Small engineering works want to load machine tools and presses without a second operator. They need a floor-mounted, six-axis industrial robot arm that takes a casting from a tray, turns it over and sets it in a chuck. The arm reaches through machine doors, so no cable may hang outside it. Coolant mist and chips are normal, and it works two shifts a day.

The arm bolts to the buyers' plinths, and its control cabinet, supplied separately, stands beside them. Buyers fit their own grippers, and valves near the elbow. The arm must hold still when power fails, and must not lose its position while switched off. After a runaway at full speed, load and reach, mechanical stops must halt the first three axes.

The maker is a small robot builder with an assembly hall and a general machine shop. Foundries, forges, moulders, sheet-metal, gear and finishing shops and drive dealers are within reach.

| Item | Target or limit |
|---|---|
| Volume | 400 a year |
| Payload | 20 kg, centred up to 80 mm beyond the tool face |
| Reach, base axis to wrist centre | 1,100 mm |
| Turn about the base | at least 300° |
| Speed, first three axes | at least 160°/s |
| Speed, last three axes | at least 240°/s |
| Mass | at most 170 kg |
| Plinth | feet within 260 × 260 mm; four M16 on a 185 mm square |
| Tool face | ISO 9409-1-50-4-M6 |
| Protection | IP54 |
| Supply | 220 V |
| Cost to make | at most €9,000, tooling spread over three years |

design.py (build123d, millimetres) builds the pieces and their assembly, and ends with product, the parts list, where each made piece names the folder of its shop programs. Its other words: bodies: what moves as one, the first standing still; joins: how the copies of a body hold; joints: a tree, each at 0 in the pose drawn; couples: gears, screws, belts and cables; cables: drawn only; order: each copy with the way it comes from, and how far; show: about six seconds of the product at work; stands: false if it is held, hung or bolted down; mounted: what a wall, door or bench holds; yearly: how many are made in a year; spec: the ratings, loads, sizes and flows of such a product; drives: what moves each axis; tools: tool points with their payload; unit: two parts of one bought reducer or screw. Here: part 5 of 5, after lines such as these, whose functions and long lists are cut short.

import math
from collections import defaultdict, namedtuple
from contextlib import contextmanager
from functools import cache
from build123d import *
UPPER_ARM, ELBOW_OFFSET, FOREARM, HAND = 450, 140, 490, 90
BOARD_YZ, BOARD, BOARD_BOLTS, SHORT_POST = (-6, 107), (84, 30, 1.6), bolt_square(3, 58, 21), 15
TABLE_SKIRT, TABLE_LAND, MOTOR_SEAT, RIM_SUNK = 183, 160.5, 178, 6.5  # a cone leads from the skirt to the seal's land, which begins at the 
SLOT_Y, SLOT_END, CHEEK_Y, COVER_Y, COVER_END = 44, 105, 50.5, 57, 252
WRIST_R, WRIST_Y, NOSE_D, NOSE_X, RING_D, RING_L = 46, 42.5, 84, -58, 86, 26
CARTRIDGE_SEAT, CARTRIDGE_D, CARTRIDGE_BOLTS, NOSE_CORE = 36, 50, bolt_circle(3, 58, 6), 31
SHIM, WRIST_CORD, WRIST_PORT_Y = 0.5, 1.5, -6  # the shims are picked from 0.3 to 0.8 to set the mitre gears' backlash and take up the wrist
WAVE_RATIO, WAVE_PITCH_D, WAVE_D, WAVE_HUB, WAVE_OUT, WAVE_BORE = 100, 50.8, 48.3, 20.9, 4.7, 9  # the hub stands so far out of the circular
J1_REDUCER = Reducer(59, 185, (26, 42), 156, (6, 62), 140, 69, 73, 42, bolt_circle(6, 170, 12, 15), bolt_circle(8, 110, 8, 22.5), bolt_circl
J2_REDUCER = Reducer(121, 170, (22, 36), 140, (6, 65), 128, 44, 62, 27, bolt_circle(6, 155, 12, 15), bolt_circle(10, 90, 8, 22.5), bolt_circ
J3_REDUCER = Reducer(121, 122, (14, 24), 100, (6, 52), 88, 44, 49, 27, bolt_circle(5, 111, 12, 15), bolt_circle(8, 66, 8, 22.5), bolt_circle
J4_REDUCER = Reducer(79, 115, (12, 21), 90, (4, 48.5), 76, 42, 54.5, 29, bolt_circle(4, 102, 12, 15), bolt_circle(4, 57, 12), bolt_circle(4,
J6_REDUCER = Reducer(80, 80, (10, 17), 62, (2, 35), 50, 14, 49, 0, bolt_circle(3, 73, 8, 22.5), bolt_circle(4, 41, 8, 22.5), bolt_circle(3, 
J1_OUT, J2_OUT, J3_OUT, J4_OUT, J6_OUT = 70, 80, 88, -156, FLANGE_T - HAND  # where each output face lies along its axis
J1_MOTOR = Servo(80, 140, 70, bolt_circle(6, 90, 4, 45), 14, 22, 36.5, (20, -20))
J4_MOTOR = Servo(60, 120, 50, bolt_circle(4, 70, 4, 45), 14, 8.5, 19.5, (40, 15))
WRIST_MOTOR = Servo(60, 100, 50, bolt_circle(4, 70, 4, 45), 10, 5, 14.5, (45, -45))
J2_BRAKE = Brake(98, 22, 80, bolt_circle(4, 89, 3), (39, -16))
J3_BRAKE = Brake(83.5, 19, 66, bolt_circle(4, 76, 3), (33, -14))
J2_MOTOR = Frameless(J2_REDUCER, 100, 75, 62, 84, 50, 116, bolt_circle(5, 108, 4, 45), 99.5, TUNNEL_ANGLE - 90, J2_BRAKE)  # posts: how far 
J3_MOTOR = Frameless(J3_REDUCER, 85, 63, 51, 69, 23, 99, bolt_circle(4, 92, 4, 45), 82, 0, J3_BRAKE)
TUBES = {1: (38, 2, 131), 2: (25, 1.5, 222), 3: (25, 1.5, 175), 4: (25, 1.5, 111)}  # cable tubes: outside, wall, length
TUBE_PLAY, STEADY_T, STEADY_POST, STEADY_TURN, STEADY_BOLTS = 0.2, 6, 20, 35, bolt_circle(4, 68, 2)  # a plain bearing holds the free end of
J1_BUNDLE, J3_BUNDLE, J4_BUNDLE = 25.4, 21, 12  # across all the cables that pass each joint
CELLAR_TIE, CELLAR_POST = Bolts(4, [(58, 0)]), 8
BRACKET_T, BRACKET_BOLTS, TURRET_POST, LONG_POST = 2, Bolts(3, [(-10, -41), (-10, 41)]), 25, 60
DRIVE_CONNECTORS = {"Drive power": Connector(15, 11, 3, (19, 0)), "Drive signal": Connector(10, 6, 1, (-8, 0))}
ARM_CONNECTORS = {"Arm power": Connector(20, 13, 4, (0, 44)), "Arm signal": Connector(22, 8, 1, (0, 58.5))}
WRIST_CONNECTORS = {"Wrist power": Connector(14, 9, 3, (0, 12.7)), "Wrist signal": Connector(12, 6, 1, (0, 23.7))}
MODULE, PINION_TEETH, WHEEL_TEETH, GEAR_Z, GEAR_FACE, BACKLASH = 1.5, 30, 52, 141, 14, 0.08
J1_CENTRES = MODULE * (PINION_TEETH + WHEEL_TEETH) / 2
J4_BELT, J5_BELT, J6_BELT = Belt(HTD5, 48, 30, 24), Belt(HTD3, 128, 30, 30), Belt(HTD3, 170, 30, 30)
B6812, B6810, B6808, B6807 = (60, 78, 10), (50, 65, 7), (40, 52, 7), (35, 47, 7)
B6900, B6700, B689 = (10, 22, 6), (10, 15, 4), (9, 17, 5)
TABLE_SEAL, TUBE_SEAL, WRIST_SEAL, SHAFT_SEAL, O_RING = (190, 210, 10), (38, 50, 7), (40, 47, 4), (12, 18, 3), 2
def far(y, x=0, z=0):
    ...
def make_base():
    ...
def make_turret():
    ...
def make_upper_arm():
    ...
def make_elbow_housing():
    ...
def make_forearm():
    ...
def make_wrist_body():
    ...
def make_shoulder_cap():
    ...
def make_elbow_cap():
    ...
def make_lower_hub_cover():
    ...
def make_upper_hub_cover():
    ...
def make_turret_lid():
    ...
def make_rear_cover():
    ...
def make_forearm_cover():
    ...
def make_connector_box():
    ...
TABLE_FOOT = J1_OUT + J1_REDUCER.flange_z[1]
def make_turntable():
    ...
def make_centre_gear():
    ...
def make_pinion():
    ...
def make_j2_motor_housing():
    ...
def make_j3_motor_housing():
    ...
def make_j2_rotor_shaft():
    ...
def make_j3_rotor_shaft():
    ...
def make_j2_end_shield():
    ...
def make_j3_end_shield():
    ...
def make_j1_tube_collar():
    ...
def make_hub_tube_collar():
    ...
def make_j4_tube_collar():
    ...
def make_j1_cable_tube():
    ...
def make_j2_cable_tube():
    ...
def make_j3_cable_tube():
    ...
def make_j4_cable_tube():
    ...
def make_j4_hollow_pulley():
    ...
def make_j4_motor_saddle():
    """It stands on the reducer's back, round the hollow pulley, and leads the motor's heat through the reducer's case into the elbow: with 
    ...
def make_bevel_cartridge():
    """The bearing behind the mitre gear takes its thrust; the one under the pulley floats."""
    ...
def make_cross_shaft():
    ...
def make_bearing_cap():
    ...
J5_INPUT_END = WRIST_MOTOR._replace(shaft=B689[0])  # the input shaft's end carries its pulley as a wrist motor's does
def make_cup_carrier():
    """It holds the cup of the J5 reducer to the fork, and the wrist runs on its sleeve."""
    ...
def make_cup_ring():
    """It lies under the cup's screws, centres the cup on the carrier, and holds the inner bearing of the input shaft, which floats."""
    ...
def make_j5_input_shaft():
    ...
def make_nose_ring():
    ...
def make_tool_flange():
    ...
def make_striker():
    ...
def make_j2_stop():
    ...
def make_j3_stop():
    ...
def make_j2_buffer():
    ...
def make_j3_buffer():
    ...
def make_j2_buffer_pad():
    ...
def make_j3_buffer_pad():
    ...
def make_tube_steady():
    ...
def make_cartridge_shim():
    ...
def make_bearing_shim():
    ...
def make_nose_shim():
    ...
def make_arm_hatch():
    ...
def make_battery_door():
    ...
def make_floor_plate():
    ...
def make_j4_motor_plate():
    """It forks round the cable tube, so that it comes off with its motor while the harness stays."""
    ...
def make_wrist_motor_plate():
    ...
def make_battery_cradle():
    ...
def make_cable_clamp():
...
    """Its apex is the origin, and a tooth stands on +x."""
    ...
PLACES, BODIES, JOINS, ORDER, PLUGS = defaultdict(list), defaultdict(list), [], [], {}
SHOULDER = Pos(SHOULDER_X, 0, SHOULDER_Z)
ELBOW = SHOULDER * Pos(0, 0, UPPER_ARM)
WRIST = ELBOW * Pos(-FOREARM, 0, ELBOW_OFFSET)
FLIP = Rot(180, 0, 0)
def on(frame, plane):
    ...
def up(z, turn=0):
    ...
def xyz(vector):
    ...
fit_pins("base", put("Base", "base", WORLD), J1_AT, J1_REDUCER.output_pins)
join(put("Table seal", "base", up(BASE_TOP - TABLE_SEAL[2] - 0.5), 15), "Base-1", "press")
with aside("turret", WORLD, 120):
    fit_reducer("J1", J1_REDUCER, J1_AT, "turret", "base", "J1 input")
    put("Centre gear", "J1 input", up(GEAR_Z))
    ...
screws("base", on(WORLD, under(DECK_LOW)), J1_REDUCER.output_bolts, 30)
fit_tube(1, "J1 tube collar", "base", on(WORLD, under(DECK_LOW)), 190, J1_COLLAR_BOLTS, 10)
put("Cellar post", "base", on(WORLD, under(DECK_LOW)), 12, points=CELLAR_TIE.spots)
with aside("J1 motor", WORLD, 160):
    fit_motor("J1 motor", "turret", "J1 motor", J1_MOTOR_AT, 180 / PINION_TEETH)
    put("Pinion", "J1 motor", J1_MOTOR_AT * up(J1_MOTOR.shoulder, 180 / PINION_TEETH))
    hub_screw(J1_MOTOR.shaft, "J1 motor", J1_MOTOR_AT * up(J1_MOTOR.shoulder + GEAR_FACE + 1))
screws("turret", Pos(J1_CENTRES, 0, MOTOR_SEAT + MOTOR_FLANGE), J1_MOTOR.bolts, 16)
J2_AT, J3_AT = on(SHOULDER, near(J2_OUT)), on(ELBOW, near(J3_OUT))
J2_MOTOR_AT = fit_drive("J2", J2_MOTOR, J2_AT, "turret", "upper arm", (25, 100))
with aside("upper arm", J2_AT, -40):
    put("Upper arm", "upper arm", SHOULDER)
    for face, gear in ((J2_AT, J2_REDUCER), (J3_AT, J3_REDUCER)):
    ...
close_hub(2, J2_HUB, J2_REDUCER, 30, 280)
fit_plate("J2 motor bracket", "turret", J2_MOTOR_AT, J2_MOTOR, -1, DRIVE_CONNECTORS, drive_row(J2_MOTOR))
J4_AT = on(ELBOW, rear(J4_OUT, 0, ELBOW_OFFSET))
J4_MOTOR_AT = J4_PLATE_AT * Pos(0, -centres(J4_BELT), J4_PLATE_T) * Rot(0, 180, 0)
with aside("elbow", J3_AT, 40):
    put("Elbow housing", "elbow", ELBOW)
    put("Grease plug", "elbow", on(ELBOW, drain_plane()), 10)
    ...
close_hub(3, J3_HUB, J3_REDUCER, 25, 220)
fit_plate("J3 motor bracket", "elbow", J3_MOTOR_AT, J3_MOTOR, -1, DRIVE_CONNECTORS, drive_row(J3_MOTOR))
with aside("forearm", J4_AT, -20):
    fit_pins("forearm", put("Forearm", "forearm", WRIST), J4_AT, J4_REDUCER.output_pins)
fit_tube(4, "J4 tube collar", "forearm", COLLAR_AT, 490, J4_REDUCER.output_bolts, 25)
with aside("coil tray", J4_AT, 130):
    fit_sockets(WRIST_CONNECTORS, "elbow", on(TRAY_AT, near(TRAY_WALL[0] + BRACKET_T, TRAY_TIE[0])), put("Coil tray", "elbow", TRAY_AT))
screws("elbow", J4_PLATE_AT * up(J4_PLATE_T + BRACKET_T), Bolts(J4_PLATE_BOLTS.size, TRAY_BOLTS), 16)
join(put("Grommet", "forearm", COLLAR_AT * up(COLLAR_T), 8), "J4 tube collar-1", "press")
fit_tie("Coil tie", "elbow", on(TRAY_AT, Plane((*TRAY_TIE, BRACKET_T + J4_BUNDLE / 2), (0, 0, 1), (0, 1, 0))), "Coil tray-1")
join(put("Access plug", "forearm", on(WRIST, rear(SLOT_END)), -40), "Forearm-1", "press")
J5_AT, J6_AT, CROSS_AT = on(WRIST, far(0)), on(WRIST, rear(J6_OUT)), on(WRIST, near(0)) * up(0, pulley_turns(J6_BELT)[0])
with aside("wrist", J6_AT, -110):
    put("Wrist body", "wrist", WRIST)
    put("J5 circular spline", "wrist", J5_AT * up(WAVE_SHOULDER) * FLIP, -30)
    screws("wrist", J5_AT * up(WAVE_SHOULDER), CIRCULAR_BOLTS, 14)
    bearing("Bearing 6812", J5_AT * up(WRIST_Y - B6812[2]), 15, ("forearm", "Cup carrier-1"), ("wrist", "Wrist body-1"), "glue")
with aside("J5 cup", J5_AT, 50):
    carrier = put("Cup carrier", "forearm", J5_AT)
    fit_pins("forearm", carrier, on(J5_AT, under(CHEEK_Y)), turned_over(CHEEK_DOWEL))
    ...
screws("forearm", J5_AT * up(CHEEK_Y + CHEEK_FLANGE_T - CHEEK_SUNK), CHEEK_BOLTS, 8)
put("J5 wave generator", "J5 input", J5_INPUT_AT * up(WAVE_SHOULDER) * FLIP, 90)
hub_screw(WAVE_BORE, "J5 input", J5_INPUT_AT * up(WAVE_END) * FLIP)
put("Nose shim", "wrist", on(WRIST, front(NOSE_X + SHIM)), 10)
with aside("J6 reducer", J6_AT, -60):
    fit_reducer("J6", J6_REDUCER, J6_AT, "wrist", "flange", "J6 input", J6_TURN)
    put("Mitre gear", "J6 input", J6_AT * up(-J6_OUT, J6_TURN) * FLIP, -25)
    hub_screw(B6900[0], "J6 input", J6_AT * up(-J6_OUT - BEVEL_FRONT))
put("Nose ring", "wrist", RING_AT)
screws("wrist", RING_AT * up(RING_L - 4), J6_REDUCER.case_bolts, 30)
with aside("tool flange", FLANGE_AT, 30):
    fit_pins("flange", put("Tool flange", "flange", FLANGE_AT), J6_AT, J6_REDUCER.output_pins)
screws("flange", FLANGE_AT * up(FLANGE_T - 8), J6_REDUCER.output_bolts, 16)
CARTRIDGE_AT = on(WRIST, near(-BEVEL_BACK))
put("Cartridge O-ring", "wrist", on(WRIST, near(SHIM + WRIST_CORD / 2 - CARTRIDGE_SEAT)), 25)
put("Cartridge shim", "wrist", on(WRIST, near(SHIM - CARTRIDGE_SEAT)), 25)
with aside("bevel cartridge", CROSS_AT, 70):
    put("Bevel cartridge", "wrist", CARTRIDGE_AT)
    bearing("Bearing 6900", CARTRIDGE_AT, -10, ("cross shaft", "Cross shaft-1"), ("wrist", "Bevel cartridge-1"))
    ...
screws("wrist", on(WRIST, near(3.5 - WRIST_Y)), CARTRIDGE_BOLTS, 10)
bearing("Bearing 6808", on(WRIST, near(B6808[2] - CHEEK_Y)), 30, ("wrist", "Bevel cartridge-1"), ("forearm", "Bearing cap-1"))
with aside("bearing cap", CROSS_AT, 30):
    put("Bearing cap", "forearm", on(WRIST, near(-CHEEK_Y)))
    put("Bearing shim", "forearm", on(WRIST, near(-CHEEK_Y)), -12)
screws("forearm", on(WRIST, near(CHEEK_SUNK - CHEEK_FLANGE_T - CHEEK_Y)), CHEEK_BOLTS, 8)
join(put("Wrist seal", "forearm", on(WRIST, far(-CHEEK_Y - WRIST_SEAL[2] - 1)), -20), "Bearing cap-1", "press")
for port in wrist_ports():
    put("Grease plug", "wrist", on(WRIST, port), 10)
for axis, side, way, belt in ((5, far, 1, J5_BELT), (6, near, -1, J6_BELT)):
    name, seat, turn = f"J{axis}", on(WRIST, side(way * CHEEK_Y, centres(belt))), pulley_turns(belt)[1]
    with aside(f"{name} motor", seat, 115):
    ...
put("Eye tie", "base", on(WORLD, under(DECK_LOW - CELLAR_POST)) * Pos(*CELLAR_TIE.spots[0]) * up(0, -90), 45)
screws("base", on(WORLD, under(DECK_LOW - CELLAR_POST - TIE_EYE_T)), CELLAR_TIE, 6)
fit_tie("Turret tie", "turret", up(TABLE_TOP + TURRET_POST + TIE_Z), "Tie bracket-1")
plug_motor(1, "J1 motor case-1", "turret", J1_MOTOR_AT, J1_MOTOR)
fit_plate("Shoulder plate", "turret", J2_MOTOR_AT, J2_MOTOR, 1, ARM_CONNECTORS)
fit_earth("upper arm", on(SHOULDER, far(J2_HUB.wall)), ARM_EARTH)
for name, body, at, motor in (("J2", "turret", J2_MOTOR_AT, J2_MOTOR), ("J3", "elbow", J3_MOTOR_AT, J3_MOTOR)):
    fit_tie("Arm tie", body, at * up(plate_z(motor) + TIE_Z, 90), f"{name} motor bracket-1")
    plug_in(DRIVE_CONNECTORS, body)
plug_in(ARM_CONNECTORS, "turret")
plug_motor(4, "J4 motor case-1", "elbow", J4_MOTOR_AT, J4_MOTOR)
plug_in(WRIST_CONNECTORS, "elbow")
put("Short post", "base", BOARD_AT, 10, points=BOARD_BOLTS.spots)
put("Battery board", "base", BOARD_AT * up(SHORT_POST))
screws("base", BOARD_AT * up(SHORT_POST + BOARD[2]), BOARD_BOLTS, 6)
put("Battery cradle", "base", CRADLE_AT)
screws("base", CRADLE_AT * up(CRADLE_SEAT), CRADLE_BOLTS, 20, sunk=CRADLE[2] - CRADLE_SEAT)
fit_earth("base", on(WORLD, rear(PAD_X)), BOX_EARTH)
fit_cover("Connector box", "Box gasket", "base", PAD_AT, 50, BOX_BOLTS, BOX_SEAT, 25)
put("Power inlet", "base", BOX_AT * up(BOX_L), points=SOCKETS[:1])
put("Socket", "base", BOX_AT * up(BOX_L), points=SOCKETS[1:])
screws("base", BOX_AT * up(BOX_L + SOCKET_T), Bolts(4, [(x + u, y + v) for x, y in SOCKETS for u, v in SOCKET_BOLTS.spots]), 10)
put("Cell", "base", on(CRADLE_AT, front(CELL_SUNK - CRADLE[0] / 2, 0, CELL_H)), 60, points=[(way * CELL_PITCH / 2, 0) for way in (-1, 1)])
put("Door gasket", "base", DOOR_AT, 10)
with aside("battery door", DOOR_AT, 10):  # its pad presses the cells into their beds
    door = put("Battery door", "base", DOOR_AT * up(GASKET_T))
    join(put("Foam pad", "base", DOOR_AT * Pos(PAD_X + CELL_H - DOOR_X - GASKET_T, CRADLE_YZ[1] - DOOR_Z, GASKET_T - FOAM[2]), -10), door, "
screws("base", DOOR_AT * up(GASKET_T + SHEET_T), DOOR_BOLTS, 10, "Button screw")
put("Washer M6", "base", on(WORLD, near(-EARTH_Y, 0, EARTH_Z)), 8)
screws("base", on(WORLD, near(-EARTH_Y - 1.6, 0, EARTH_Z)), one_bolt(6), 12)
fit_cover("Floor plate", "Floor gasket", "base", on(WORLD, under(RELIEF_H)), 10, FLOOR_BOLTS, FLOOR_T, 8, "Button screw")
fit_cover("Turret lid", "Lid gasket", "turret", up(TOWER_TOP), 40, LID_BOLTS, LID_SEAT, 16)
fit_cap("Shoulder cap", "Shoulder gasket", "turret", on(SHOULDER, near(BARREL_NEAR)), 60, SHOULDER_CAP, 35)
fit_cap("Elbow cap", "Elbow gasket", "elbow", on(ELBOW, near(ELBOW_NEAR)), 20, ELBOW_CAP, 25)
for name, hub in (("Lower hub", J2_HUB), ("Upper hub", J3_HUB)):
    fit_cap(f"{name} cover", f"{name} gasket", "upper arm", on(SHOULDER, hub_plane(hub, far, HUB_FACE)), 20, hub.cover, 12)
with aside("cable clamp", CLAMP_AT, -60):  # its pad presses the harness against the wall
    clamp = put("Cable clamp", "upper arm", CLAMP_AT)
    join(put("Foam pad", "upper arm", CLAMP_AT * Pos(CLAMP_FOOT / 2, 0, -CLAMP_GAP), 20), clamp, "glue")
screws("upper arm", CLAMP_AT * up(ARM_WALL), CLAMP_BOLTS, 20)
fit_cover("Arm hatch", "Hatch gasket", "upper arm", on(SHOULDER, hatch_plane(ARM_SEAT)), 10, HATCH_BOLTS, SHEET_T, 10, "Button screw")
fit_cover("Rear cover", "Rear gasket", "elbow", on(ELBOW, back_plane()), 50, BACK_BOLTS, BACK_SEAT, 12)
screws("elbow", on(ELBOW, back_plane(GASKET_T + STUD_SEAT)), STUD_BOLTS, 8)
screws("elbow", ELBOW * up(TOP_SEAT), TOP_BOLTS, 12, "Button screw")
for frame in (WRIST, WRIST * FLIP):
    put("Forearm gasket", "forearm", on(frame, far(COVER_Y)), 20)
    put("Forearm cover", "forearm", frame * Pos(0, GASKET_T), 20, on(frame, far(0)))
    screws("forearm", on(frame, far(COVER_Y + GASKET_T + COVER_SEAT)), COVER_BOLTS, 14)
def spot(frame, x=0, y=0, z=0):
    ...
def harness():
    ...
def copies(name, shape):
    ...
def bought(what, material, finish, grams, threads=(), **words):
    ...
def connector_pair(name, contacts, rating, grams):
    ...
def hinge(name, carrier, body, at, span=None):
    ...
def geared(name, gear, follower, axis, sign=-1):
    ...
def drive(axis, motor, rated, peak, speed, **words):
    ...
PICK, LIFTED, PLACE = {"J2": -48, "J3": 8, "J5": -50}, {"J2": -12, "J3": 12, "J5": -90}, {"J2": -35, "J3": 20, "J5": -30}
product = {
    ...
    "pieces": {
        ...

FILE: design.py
        **connector_pair("Drive power", 6, "250 V 16 A", 4),
        **connector_pair("Drive signal", 8, "30 V 1 A", 1.5),
        **connector_pair("Arm power", 28, "250 V 8 A", 7),
        **connector_pair("Arm signal", 33, "30 V 1 A", 4),
        **connector_pair("Wrist power", 12, "250 V 5 A", 3),
        **connector_pair("Wrist signal", 16, "30 V 1 A", 2),
        "Cell": bought("lithium thionyl chloride primary cell ER14505, 3.6 V, with lead and plug", "steel", "purple plastic", 19),
        "Foam pad": bought("self-adhesive foam pad 32 x 20 x 5", "foam", "black rubber", 0.5),
        **{name: {"bought": name.replace("Button screw", "ISO7380").replace("Screw", "ISO4762"), "finish": "blackened steel"} for name in PLACES if name.startswith(("Screw", "Button screw"))},
    },
    "bodies": dict(BODIES),
    "joins": JOINS,
    "joints": [  # the ranges are the controller's; J1 to J3 meet their buffers within a degree beyond
        hinge("J1", "base", "turret", up(TABLE_FOOT), (-170, 170)),
        hinge("J2", "turret", "upper arm", on(SHOULDER, far(J2_OUT)), (-135, 80)),
        hinge("J3", "upper arm", "elbow", on(ELBOW, far(J3_OUT)), (-76, 182)),
        hinge("J4", "elbow", "forearm", J4_AT, (-190, 190)),
        hinge("J5", "forearm", "wrist", J5_AT * up(WRIST_Y - B6812[2] / 2), (-135, 135)),
        hinge("J6", "wrist", "flange", J6_AT, (-360, 360)),
        hinge("J1 input", "turret", "J1 input", up(GEAR_Z)),
        hinge("J1 motor", "turret", "J1 motor", Pos(J1_CENTRES, 0, MOTOR_SEAT)),
        hinge("J2 rotor", "turret", "J2 rotor", J2_AT),
        hinge("J3 rotor", "elbow", "J3 rotor", J3_AT),
        hinge("J4 input", "elbow", "J4 input", J4_AT),
        hinge("J4 motor", "elbow", "J4 motor", J4_MOTOR_AT * FLIP),
        hinge("J5 input", "forearm", "J5 input", J5_AT * up(CHEEK_Y)),
        hinge("J5 motor", "forearm", "J5 motor", PLACES["Wrist motor case"][0]),
        hinge("J6 input", "wrist", "J6 input", J6_AT),
        hinge("cross shaft", "wrist", "cross shaft", CARTRIDGE_AT),
        hinge("J6 motor", "forearm", "J6 motor", PLACES["Wrist motor case"][1]),
    ],
    "couples": [
        geared("J1", J1_REDUCER, "J1 input", "J1", 1),
        {"follows": "J1 motor", "drive": "J1 input", "ratio": -WHEEL_TEETH / PINION_TEETH, "between": ["Pinion-1", "Centre gear-1"]},
        geared("J2", J2_REDUCER, "J2 rotor", "J2", 1),
        geared("J3", J3_REDUCER, "J3 rotor", "J3"),
        geared("J4", J4_REDUCER, "J4 input", "J4"),
        {"follows": "J4 motor", "drive": "J4 input", "between": ["Pulley 5M-1", "J4 hollow pulley-1"], "belt": "J4 belt-1"},
        {"follows": "J5 input", "drive": "J5", "ratio": WAVE_RATIO + 1, "between": ["J5 wave generator-1", "J5 circular spline-1"], "unit": True},
        {"follows": "J5 motor", "drive": "J5 input", "between": ["Pulley 3M-2", "J5 input pulley-1"], "belt": "J5 belt-1"},
        geared("J6", J6_REDUCER, "J6 input", "J6"),
        {"follows": "cross shaft", "drive": "J6 input", "ratio": 1, "between": ["Mitre gear-2", "Mitre gear-1"]},
        {"follows": "J6 motor", "drive": "cross shaft", "between": ["Pulley 3M-3", "Pulley 3M-1"], "belt": "J6 belt-1"},  # this motor also turns once for each turn of J5, which the controller adds
    ],
    "drives": [
        drive("J1", ["J1 motor case-1", "J1 motor shaft-1"], 260, 660, 200),
        drive("J2", ["J2 motor stator-1", "J2 motor rotor-1"], 495, 1030, 185),
        drive("J3", ["J3 motor stator-1", "J3 motor rotor-1"], 190, 450, 200),
        drive("J4", ["J4 motor case-1", "J4 motor shaft-1"], 63, 137, 270),
        drive("J5", ["Wrist motor case-1", "Wrist motor shaft-1"], 40, 82, 270),
        drive("J6", ["Wrist motor case-2", "Wrist motor shaft-2"], 22, 43, 335, **{"with": "J5"}),
    ],
    "tools": [{"on": "Tool flange-1", "at": xyz(spot(WRIST, -HAND)), "payload_kg": 20}],
    # The controller, the amplifiers, their fuses, the two contactors and the stop circuit are in a cabinet of their own; the stop button drops the contactors, and the brakes close.
    # Rails, all from the cabinet: motor phases from six amplifiers on a 310 V link, by the power inlet (10 A a contact; the phases of J1 and J2 take two each);
    #   brakes 24 V, 3 A in all, a relay output each, by the power inlet; encoders 5 V, 1.2 A in all, by the socket.
    #   The inlet has pins and the socket has sleeves, and their coding differs: neither lead fits the other's place, and no live pin is bare.
    #   Encoder backup 3.6 V, 1 mA, from the two cells through the battery board to the socket's contacts.
    # Orange cable n: three phases, earth and two brake cores to motor n, from amplifier n.
    #   J1 5 A (15 A peak) and J2 9.5 A (16 A peak), 4 x 1.0 + 2 x 0.3; J3 3.5 A (8 A peak), 4 x 0.75 + 2 x 0.2; J4 2.6 A (8 A peak), J5 and J6 1.5 A (4.5 A peak), 4 x 0.5 + 2 x 0.2.
    #   At J2 and J3 it ends in the drive's power plug. From that socket flying leads run to the stator (orange), the brake (black) and the earth screw of the motor's housing (yellow).
    #   At full speed J2 (0.79 N m/A, 3730 rpm) makes 178 V and J3 (0.69 N m/A, 4030 rpm) 167 V, of the 219 V that the link gives.
    # Green cable n: 5 V, backup, data and thermistor of motor n, screened, to the encoder input of amplifier n.
    #   At J2 and J3 it ends in the drive's signal plug. From that socket flying leads run to the encoder's reader (green) and to the thermistor in the stator (white).
    # The cables of J3 to J6 and the arm's earth pass the arm's two connectors in the shoulder cap; those of J5 and J6 also the wrist's two, under the rear cover.
    # Yellow leads, 2.5 mm2: earth from the power inlet to the base and to the upper arm. The motors' earth cores reach the turret, the elbow and the forearm.
    # Red leads: each cell to the board, and the board to the socket. There is no fan: the motors' heat goes out through the castings.
    # The cables end in keyed plugs, and twist between their ties; the live half of each connector has sleeves
    "cables": harness(),
    "order": ORDER,
    "show": [
        {"move": {"J1": -80, **PICK}, "seconds": 1.3},
        {"move": {**LIFTED, "J6": -90}, "seconds": 0.8},
        {"move": {"J1": 95, "J4": 90, "J6": 90}, "seconds": 1.5},
        {"move": {**PLACE, "J4": 180, "J6": 180}, "seconds": 1},
        {"move": {axis: 0 for axis in ("J1", "J2", "J3", "J4", "J5", "J6")}, "seconds": 1.5},
    ],
    "stands": False,
    "mounted": ["Base-1"],
    "spec": {"grams": 148000,
             "volts": 220, "ip": 54,
             "mates": [["Tool flange-1", "PCD 50"]],
             "loads": [{"on": "Tool flange-1", "newtons": 200, "way": [0, 0, -1], "at": xyz(spot(WRIST, -HAND))}]},
}

if __name__ == "__main__":
    assembly = Compound(children=[
        *copies("Base", make_base()),  # Base
        *copies("Turret", make_turret()),  # Turret
        *copies("Upper arm", make_upper_arm()),  # Upper arm
        *copies("Elbow housing", make_elbow_housing()),  # Elbow housing
        *copies("Forearm", make_forearm()),  # Forearm
        *copies("Wrist body", make_wrist_body()),  # Wrist body
        *copies("Connector box", make_connector_box()),  # Connector box
        *copies("Turret lid", make_turret_lid()),  # Turret lid
        *copies("Shoulder cap", make_shoulder_cap()),  # Shoulder cap
        *copies("Elbow cap", make_elbow_cap()),  # Elbow cap
        *copies("Rear cover", make_rear_cover()),  # Rear cover
        *copies("Forearm cover", make_forearm_cover()),  # Forearm cover
        *copies("Lower hub cover", make_lower_hub_cover()),  # Lower hub cover
        *copies("Upper hub cover", make_upper_hub_cover()),  # Upper hub cover
        *copies("Turntable", make_turntable()),  # Turntable
        *copies("Centre gear", make_centre_gear()),  # Centre gear
        *copies("Pinion", make_pinion()),  # Pinion
        *copies("J2 motor housing", make_j2_motor_housing()),  # J2 motor housing
        *copies("J3 motor housing", make_j3_motor_housing()),  # J3 motor housing
        *copies("J2 end shield", make_j2_end_shield()),  # J2 end shield
        *copies("J3 end shield", make_j3_end_shield()),  # J3 end shield
        *copies("J1 tube collar", make_j1_tube_collar()),  # J1 tube collar
        *copies("Hub tube collar", make_hub_tube_collar()),  # Hub tube collar
        *copies("J4 tube collar", make_j4_tube_collar()),  # J4 tube collar
        *copies("J4 hollow pulley", make_j4_hollow_pulley()),  # J4 hollow pulley
        *copies("Cable clamp", make_cable_clamp()),  # Cable clamp
        *copies("J4 motor saddle", make_j4_motor_saddle()),  # J4 motor saddle
        *copies("J2 rotor shaft", make_j2_rotor_shaft()),  # J2 rotor shaft
        *copies("J3 rotor shaft", make_j3_rotor_shaft()),  # J3 rotor shaft
        *copies("Cross shaft", make_cross_shaft()),  # Cross shaft
        *copies("Bevel cartridge", make_bevel_cartridge()),  # Bevel cartridge
        *copies("Bearing cap", make_bearing_cap()),  # Bearing cap
        *copies("Tool flange", make_tool_flange()),  # Tool flange
        *copies("Cup carrier", make_cup_carrier()),  # Cup carrier
        *copies("Cup ring", make_cup_ring()),  # Cup ring
        *copies("J5 input shaft", make_j5_input_shaft()),  # J5 input shaft
        *copies("Nose ring", make_nose_ring()),  # Nose ring
        *copies("Striker", make_striker()),  # Striker
        *copies("J1 cable tube", make_j1_cable_tube()),  # J1 cable tube
        *copies("J2 cable tube", make_j2_cable_tube()),  # J2 cable tube
        *copies("J3 cable tube", make_j3_cable_tube()),  # J3 cable tube
        *copies("J4 cable tube", make_j4_cable_tube()),  # J4 cable tube
        *copies("Cartridge shim", make_cartridge_shim()),  # Cartridge shim
        *copies("Nose shim", make_nose_shim()),  # Nose shim
        *copies("Bearing shim", make_bearing_shim()),  # Bearing shim
        *copies("J2 stop", make_j2_stop()),  # J2 stop
        *copies("J3 stop", make_j3_stop()),  # J3 stop
        *copies("Floor plate", make_floor_plate()),  # Floor plate
        *copies("J4 motor plate", make_j4_motor_plate()),  # J4 motor plate
        *copies("Wrist motor plate", make_wrist_motor_plate()),  # Wrist motor plate
        *copies("Tie bracket", make_tie_bracket()),  # Tie bracket
        *copies("J2 motor bracket", make_j2_motor_bracket()),  # J2 motor bracket
        *copies("J3 motor bracket", make_j3_motor_bracket()),  # J3 motor bracket
        *copies("Shoulder plate", make_shoulder_plate()),  # Shoulder plate
        *copies("Coil tray", make_coil_tray()),  # Coil tray
        *copies("Arm hatch", make_arm_hatch()),  # Arm hatch
        *copies("Battery door", make_battery_door()),  # Battery door
        *copies("Hatch gasket", make_hatch_gasket()),  # Hatch gasket
        *copies("Door gasket", make_door_gasket()),  # Door gasket
        *copies("Box gasket", make_box_gasket()),  # Box gasket
        *copies("Floor gasket", make_floor_gasket()),  # Floor gasket
        *copies("Lid gasket", make_lid_gasket()),  # Lid gasket
        *copies("Shoulder gasket", make_shoulder_gasket()),  # Shoulder gasket
        *copies("Elbow gasket", make_elbow_gasket()),  # Elbow gasket
        *copies("Lower hub gasket", make_lower_hub_gasket()),  # Lower hub gasket
        *copies("Upper hub gasket", make_upper_hub_gasket()),  # Upper hub gasket
        *copies("Rear gasket", make_rear_gasket()),  # Rear gasket
        *copies("Forearm gasket", make_forearm_gasket()),  # Forearm gasket
        *copies("J2 buffer", make_j2_buffer()),  # J2 buffer
        *copies("J3 buffer", make_j3_buffer()),  # J3 buffer
        *copies("J2 buffer pad", make_j2_buffer_pad()),  # J2 buffer pad
        *copies("J3 buffer pad", make_j3_buffer_pad()),  # J3 buffer pad
        *copies("Battery cradle", make_battery_cradle()),  # Battery cradle
        *copies("Tube steady", make_tube_steady()),  # Tube steady
        *copies("Battery board", make_battery_board()),  # Battery board
        *copies("J1 reducer case", make_reducer_case(J1_REDUCER)),  # J1 reducer case
        *copies("J1 reducer output", make_reducer_output(J1_REDUCER)),  # J1 reducer output
        *copies("J1 reducer input", make_reducer_input(J1_REDUCER)),  # J1 reducer input
        *copies("J2 reducer case", make_reducer_case(J2_REDUCER)),  # J2 reducer case
        *copies("J2 reducer output", make_reducer_output(J2_REDUCER)),  # J2 reducer output
        *copies("J2 reducer input", make_reducer_input(J2_REDUCER)),  # J2 reducer input
        *copies("J3 reducer case", make_reducer_case(J3_REDUCER)),  # J3 reducer case
        *copies("J3 reducer output", make_reducer_output(J3_REDUCER)),  # J3 reducer output
        *copies("J3 reducer input", make_reducer_input(J3_REDUCER)),  # J3 reducer input
        *copies("J4 reducer case", make_reducer_case(J4_REDUCER)),  # J4 reducer case
        *copies("J4 reducer output", make_reducer_output(J4_REDUCER)),  # J4 reducer output
        *copies("J4 reducer input", make_reducer_input(J4_REDUCER)),  # J4 reducer input
        *copies("J5 circular spline", make_circular_spline()),  # J5 circular spline
        *copies("J5 flexspline", make_flexspline()),  # J5 flexspline
        *copies("J5 wave generator", make_wave_generator()),  # J5 wave generator
        *copies("J6 reducer case", make_reducer_case(J6_REDUCER)),  # J6 reducer case
        *copies("J6 reducer output", make_reducer_output(J6_REDUCER)),  # J6 reducer output
        *copies("J6 reducer input", make_reducer_input(J6_REDUCER)),  # J6 reducer input
        *copies("J1 motor case", make_servo_case(J1_MOTOR)),  # J1 motor case
        *copies("J1 motor shaft", make_servo_shaft(J1_MOTOR)),  # J1 motor shaft
        *copies("J4 motor case", make_servo_case(J4_MOTOR)),  # J4 motor case
        *copies("J4 motor shaft", make_servo_shaft(J4_MOTOR)),  # J4 motor shaft
        *copies("Wrist motor case", make_servo_case(WRIST_MOTOR)),  # Wrist motor case
        *copies("Wrist motor shaft", make_servo_shaft(WRIST_MOTOR)),  # Wrist motor shaft
        *copies("J2 motor stator", make_stator(J2_MOTOR)),  # J2 motor stator
        *copies("J2 motor rotor", make_rotor(J2_MOTOR)),  # J2 motor rotor
        *copies("J3 motor stator", make_stator(J3_MOTOR)),  # J3 motor stator
        *copies("J3 motor rotor", make_rotor(J3_MOTOR)),  # J3 motor rotor
        *copies("Bearing 6812 inner", make_bearing_ring(B6812, outer=False)),  # Bearing 6812 inner
        *copies("Bearing 6812 outer", make_bearing_ring(B6812, outer=True)),  # Bearing 6812 outer
        *copies("Bearing 6810 inner", make_bearing_ring(B6810, outer=False)),  # Bearing 6810 inner
        *copies("Bearing 6810 outer", make_bearing_ring(B6810, outer=True)),  # Bearing 6810 outer
        *copies("Bearing 6808 inner", make_bearing_ring(B6808, outer=False)),  # Bearing 6808 inner
        *copies("Bearing 6808 outer", make_bearing_ring(B6808, outer=True)),  # Bearing 6808 outer
        *copies("Bearing 6807 inner", make_bearing_ring(B6807, outer=False)),  # Bearing 6807 inner
        *copies("Bearing 6807 outer", make_bearing_ring(B6807, outer=True)),  # Bearing 6807 outer

        *copies("Bearing 6900 inner", make_bearing_ring(B6900, outer=False)),  # Bearing 6900 inner
        *copies("Bearing 6900 outer", make_bearing_ring(B6900, outer=True)),  # Bearing 6900 outer
        *copies("Bearing 689 inner", make_bearing_ring(B689, outer=False)),  # Bearing 689 inner
        *copies("Bearing 689 outer", make_bearing_ring(B689, outer=True)),  # Bearing 689 outer
        *copies("Bearing 6700 inner", make_bearing_ring(B6700, outer=False)),  # Bearing 6700 inner
        *copies("Bearing 6700 outer", make_bearing_ring(B6700, outer=True)),  # Bearing 6700 outer
        *copies("J2 brake body", make_brake_body(J2_BRAKE)),  # J2 brake body
        *copies("J2 brake disc", make_brake_disc(J2_BRAKE)),  # J2 brake disc
        *copies("J3 brake body", make_brake_body(J3_BRAKE)),  # J3 brake body
        *copies("J3 brake disc", make_brake_disc(J3_BRAKE)),  # J3 brake disc
        *copies("Encoder ring", make_encoder_ring()),  # Encoder ring
        *copies("Encoder reader", make_encoder_reader()),  # Encoder reader
        *copies("Pulley 3M", make_pulley(J5_BELT, WRIST_MOTOR)),  # Pulley 3M
        *copies("J5 input pulley", make_pulley(J5_BELT, J5_INPUT_END)),  # J5 input pulley
        *copies("Pulley 5M", make_pulley(J4_BELT, J4_MOTOR)),  # Pulley 5M
        *copies("J4 belt", make_belt(J4_BELT)),  # J4 belt
        *copies("J5 belt", make_belt(J5_BELT)),  # J5 belt
        *copies("J6 belt", make_belt(J6_BELT)),  # J6 belt
        *copies("Mitre gear", make_mitre_gear()),  # Mitre gear
        *copies("Key", make_key()),  # Key
        *copies("Table seal", make_lip_seal(*TABLE_SEAL)),  # Table seal
        *copies("Tube seal", make_lip_seal(*TUBE_SEAL)),  # Tube seal
        *copies("Wrist seal", make_lip_seal(*WRIST_SEAL)),  # Wrist seal
        *copies("Shaft seal", make_lip_seal(*SHAFT_SEAL)),  # Shaft seal
        *copies("J1 O-ring", make_o_ring(o_ring_bore(J1_REDUCER), O_RING)),  # J1 O-ring
        *copies("J2 O-ring", make_o_ring(o_ring_bore(J2_REDUCER), O_RING)),  # J2 O-ring
        *copies("J3 O-ring", make_o_ring(o_ring_bore(J3_REDUCER), O_RING)),  # J3 O-ring
        *copies("J4 O-ring", make_o_ring(o_ring_bore(J4_REDUCER), O_RING)),  # J4 O-ring
        *copies("Cartridge O-ring", make_o_ring(CARTRIDGE_D, WRIST_CORD)),  # Cartridge O-ring
        *copies("Striker sleeve", make_striker_sleeve()),  # Striker sleeve
        *copies("Dowel 6", make_dowel(6)),  # Dowel 6
        *copies("Dowel 12", make_dowel(12)),  # Dowel 12
        *copies("Diamond pin 3", make_diamond_pin(3)),  # Diamond pin 3
        *copies("Diamond pin 4", make_diamond_pin(4)),  # Diamond pin 4
        *copies("Diamond pin 5", make_diamond_pin(5)),  # Diamond pin 5
        *copies("Diamond pin 6", make_diamond_pin(6)),  # Diamond pin 6
        *copies("Diamond pin 8", make_diamond_pin(8)),  # Diamond pin 8
        *copies("Set screw M3x8", make_set_screw(3, 8)),  # Set screw M3x8
        *copies("Set screw M4x6", make_set_screw(4, 6)),  # Set screw M4x6
        *copies("Access plug", make_access_plug()),  # Access plug
        *copies("Grease plug", make_set_screw(6, 8)),  # Grease plug
        *copies("Steady post", make_standoff(4, STEADY_POST)),  # Steady post
        *copies("Turret post", make_standoff(3, TURRET_POST)),  # Turret post
        *copies("Cellar post", make_standoff(4, CELLAR_POST)),  # Cellar post
        *copies("Short post", make_standoff(3, SHORT_POST)),  # Short post
        *copies("Long post", make_standoff(3, LONG_POST)),  # Long post
        *copies("Tube bush 38", make_tube_bush(TUBES[1])),  # Tube bush 38
        *copies("Tube bush 25", make_tube_bush(TUBES[2])),  # Tube bush 25
        *copies("Collar bush 38", make_collar_bush(TUBES[1])),  # Collar bush 38
        *copies("Collar bush 25", make_collar_bush(TUBES[2])),  # Collar bush 25
        *copies("Grommet", make_grommet()),  # Grommet
        *copies("Turret tie", make_cable_tie(J1_BUNDLE)),  # Turret tie
        *copies("Arm tie", make_cable_tie(J3_BUNDLE)),  # Arm tie
        *copies("Coil tie", make_cable_tie(J4_BUNDLE)),  # Coil tie
        *copies("Eye tie", make_eye_tie()),  # Eye tie
        *copies("Ring terminal", make_ring_terminal()),  # Ring terminal
        *copies("Washer M4", make_washer(4.3, 12, 1)),  # Washer M4
        *copies("Washer M5", make_washer(5.3, 20, 1.2)),  # Washer M5
        *copies("Washer M6", make_washer(6.4, 12, 1.6)),  # Washer M6
        *copies("Power inlet", make_socket(male=True)),  # Power inlet
        *copies("Socket", make_socket(male=False)),  # Socket
        *copies("Motor plug", make_motor_plug()),  # Motor plug
        *copies("Encoder plug", make_encoder_plug()),  # Encoder plug
        *copies("Drive power socket", make_harness_socket(DRIVE_CONNECTORS["Drive power"])),  # Drive power socket
        *copies("Drive power plug", make_harness_plug(DRIVE_CONNECTORS["Drive power"])),  # Drive power plug
        *copies("Drive signal socket", make_harness_socket(DRIVE_CONNECTORS["Drive signal"])),  # Drive signal socket
        *copies("Drive signal plug", make_harness_plug(DRIVE_CONNECTORS["Drive signal"])),  # Drive signal plug
        *copies("Arm power socket", make_harness_socket(ARM_CONNECTORS["Arm power"])),  # Arm power socket
        *copies("Arm power plug", make_harness_plug(ARM_CONNECTORS["Arm power"])),  # Arm power plug
        *copies("Arm signal socket", make_harness_socket(ARM_CONNECTORS["Arm signal"])),  # Arm signal socket
        *copies("Arm signal plug", make_harness_plug(ARM_CONNECTORS["Arm signal"])),  # Arm signal plug
        *copies("Wrist power socket", make_harness_socket(WRIST_CONNECTORS["Wrist power"])),  # Wrist power socket
        *copies("Wrist power plug", make_harness_plug(WRIST_CONNECTORS["Wrist power"])),  # Wrist power plug
        *copies("Wrist signal socket", make_harness_socket(WRIST_CONNECTORS["Wrist signal"])),  # Wrist signal socket
        *copies("Wrist signal plug", make_harness_plug(WRIST_CONNECTORS["Wrist signal"])),  # Wrist signal plug
        *copies("Cell", make_cell()),  # Cell
        *copies("Foam pad", make_foam_pad()),  # Foam pad
        *copies("Screw M3x6", make_screw(3, 6)),  # Screw M3x6
        *copies("Screw M3x8", make_screw(3, 8)),  # Screw M3x8
        *copies("Screw M3x10", make_screw(3, 10)),  # Screw M3x10
        *copies("Screw M3x14", make_screw(3, 14)),  # Screw M3x14
        *copies("Screw M3x16", make_screw(3, 16)),  # Screw M3x16
        *copies("Screw M3x20", make_screw(3, 20)),  # Screw M3x20
        *copies("Screw M3x30", make_screw(3, 30)),  # Screw M3x30
        *copies("Screw M3x35", make_screw(3, 35)),  # Screw M3x35
        *copies("Screw M4x6", make_screw(4, 6)),  # Screw M4x6
        *copies("Screw M4x8", make_screw(4, 8)),  # Screw M4x8
        *copies("Screw M4x10", make_screw(4, 10)),  # Screw M4x10
        *copies("Screw M4x12", make_screw(4, 12)),  # Screw M4x12
        *copies("Screw M4x14", make_screw(4, 14)),  # Screw M4x14
        *copies("Screw M4x16", make_screw(4, 16)),  # Screw M4x16
        *copies("Screw M4x20", make_screw(4, 20)),  # Screw M4x20
        *copies("Screw M4x25", make_screw(4, 25)),  # Screw M4x25
        *copies("Screw M4x30", make_screw(4, 30)),  # Screw M4x30
        *copies("Screw M4x70", make_screw(4, 70)),  # Screw M4x70
        *copies("Screw M5x8", make_screw(5, 8)),  # Screw M5x8
        *copies("Screw M5x12", make_screw(5, 12)),  # Screw M5x12
        *copies("Screw M5x16", make_screw(5, 16)),  # Screw M5x16
        *copies("Screw M5x20", make_screw(5, 20)),  # Screw M5x20
        *copies("Screw M5x25", make_screw(5, 25)),  # Screw M5x25
        *copies("Screw M5x35", make_screw(5, 35)),  # Screw M5x35
        *copies("Screw M5x100", make_screw(5, 100)),  # Screw M5x100
        *copies("Screw M6x12", make_screw(6, 12)),  # Screw M6x12
        *copies("Screw M6x16", make_screw(6, 16)),  # Screw M6x16
        *copies("Screw M6x25", make_screw(6, 25)),  # Screw M6x25
        *copies("Screw M8x25", make_screw(8, 25)),  # Screw M8x25
        *copies("Screw M8x30", make_screw(8, 30)),  # Screw M8x30
        *copies("Screw M10x30", make_screw(10, 30)),  # Screw M10x30
        *copies("Button screw M3x8", make_button_screw(3, 8)),  # Button screw M3x8
        *copies("Button screw M3x10", make_button_screw(3, 10)),  # Button screw M3x10
        *copies("Button screw M4x8", make_button_screw(4, 8)),  # Button screw M4x8
        *copies("Button screw M8x12", make_button_screw(8, 12)),  # Button screw M8x12
    ])
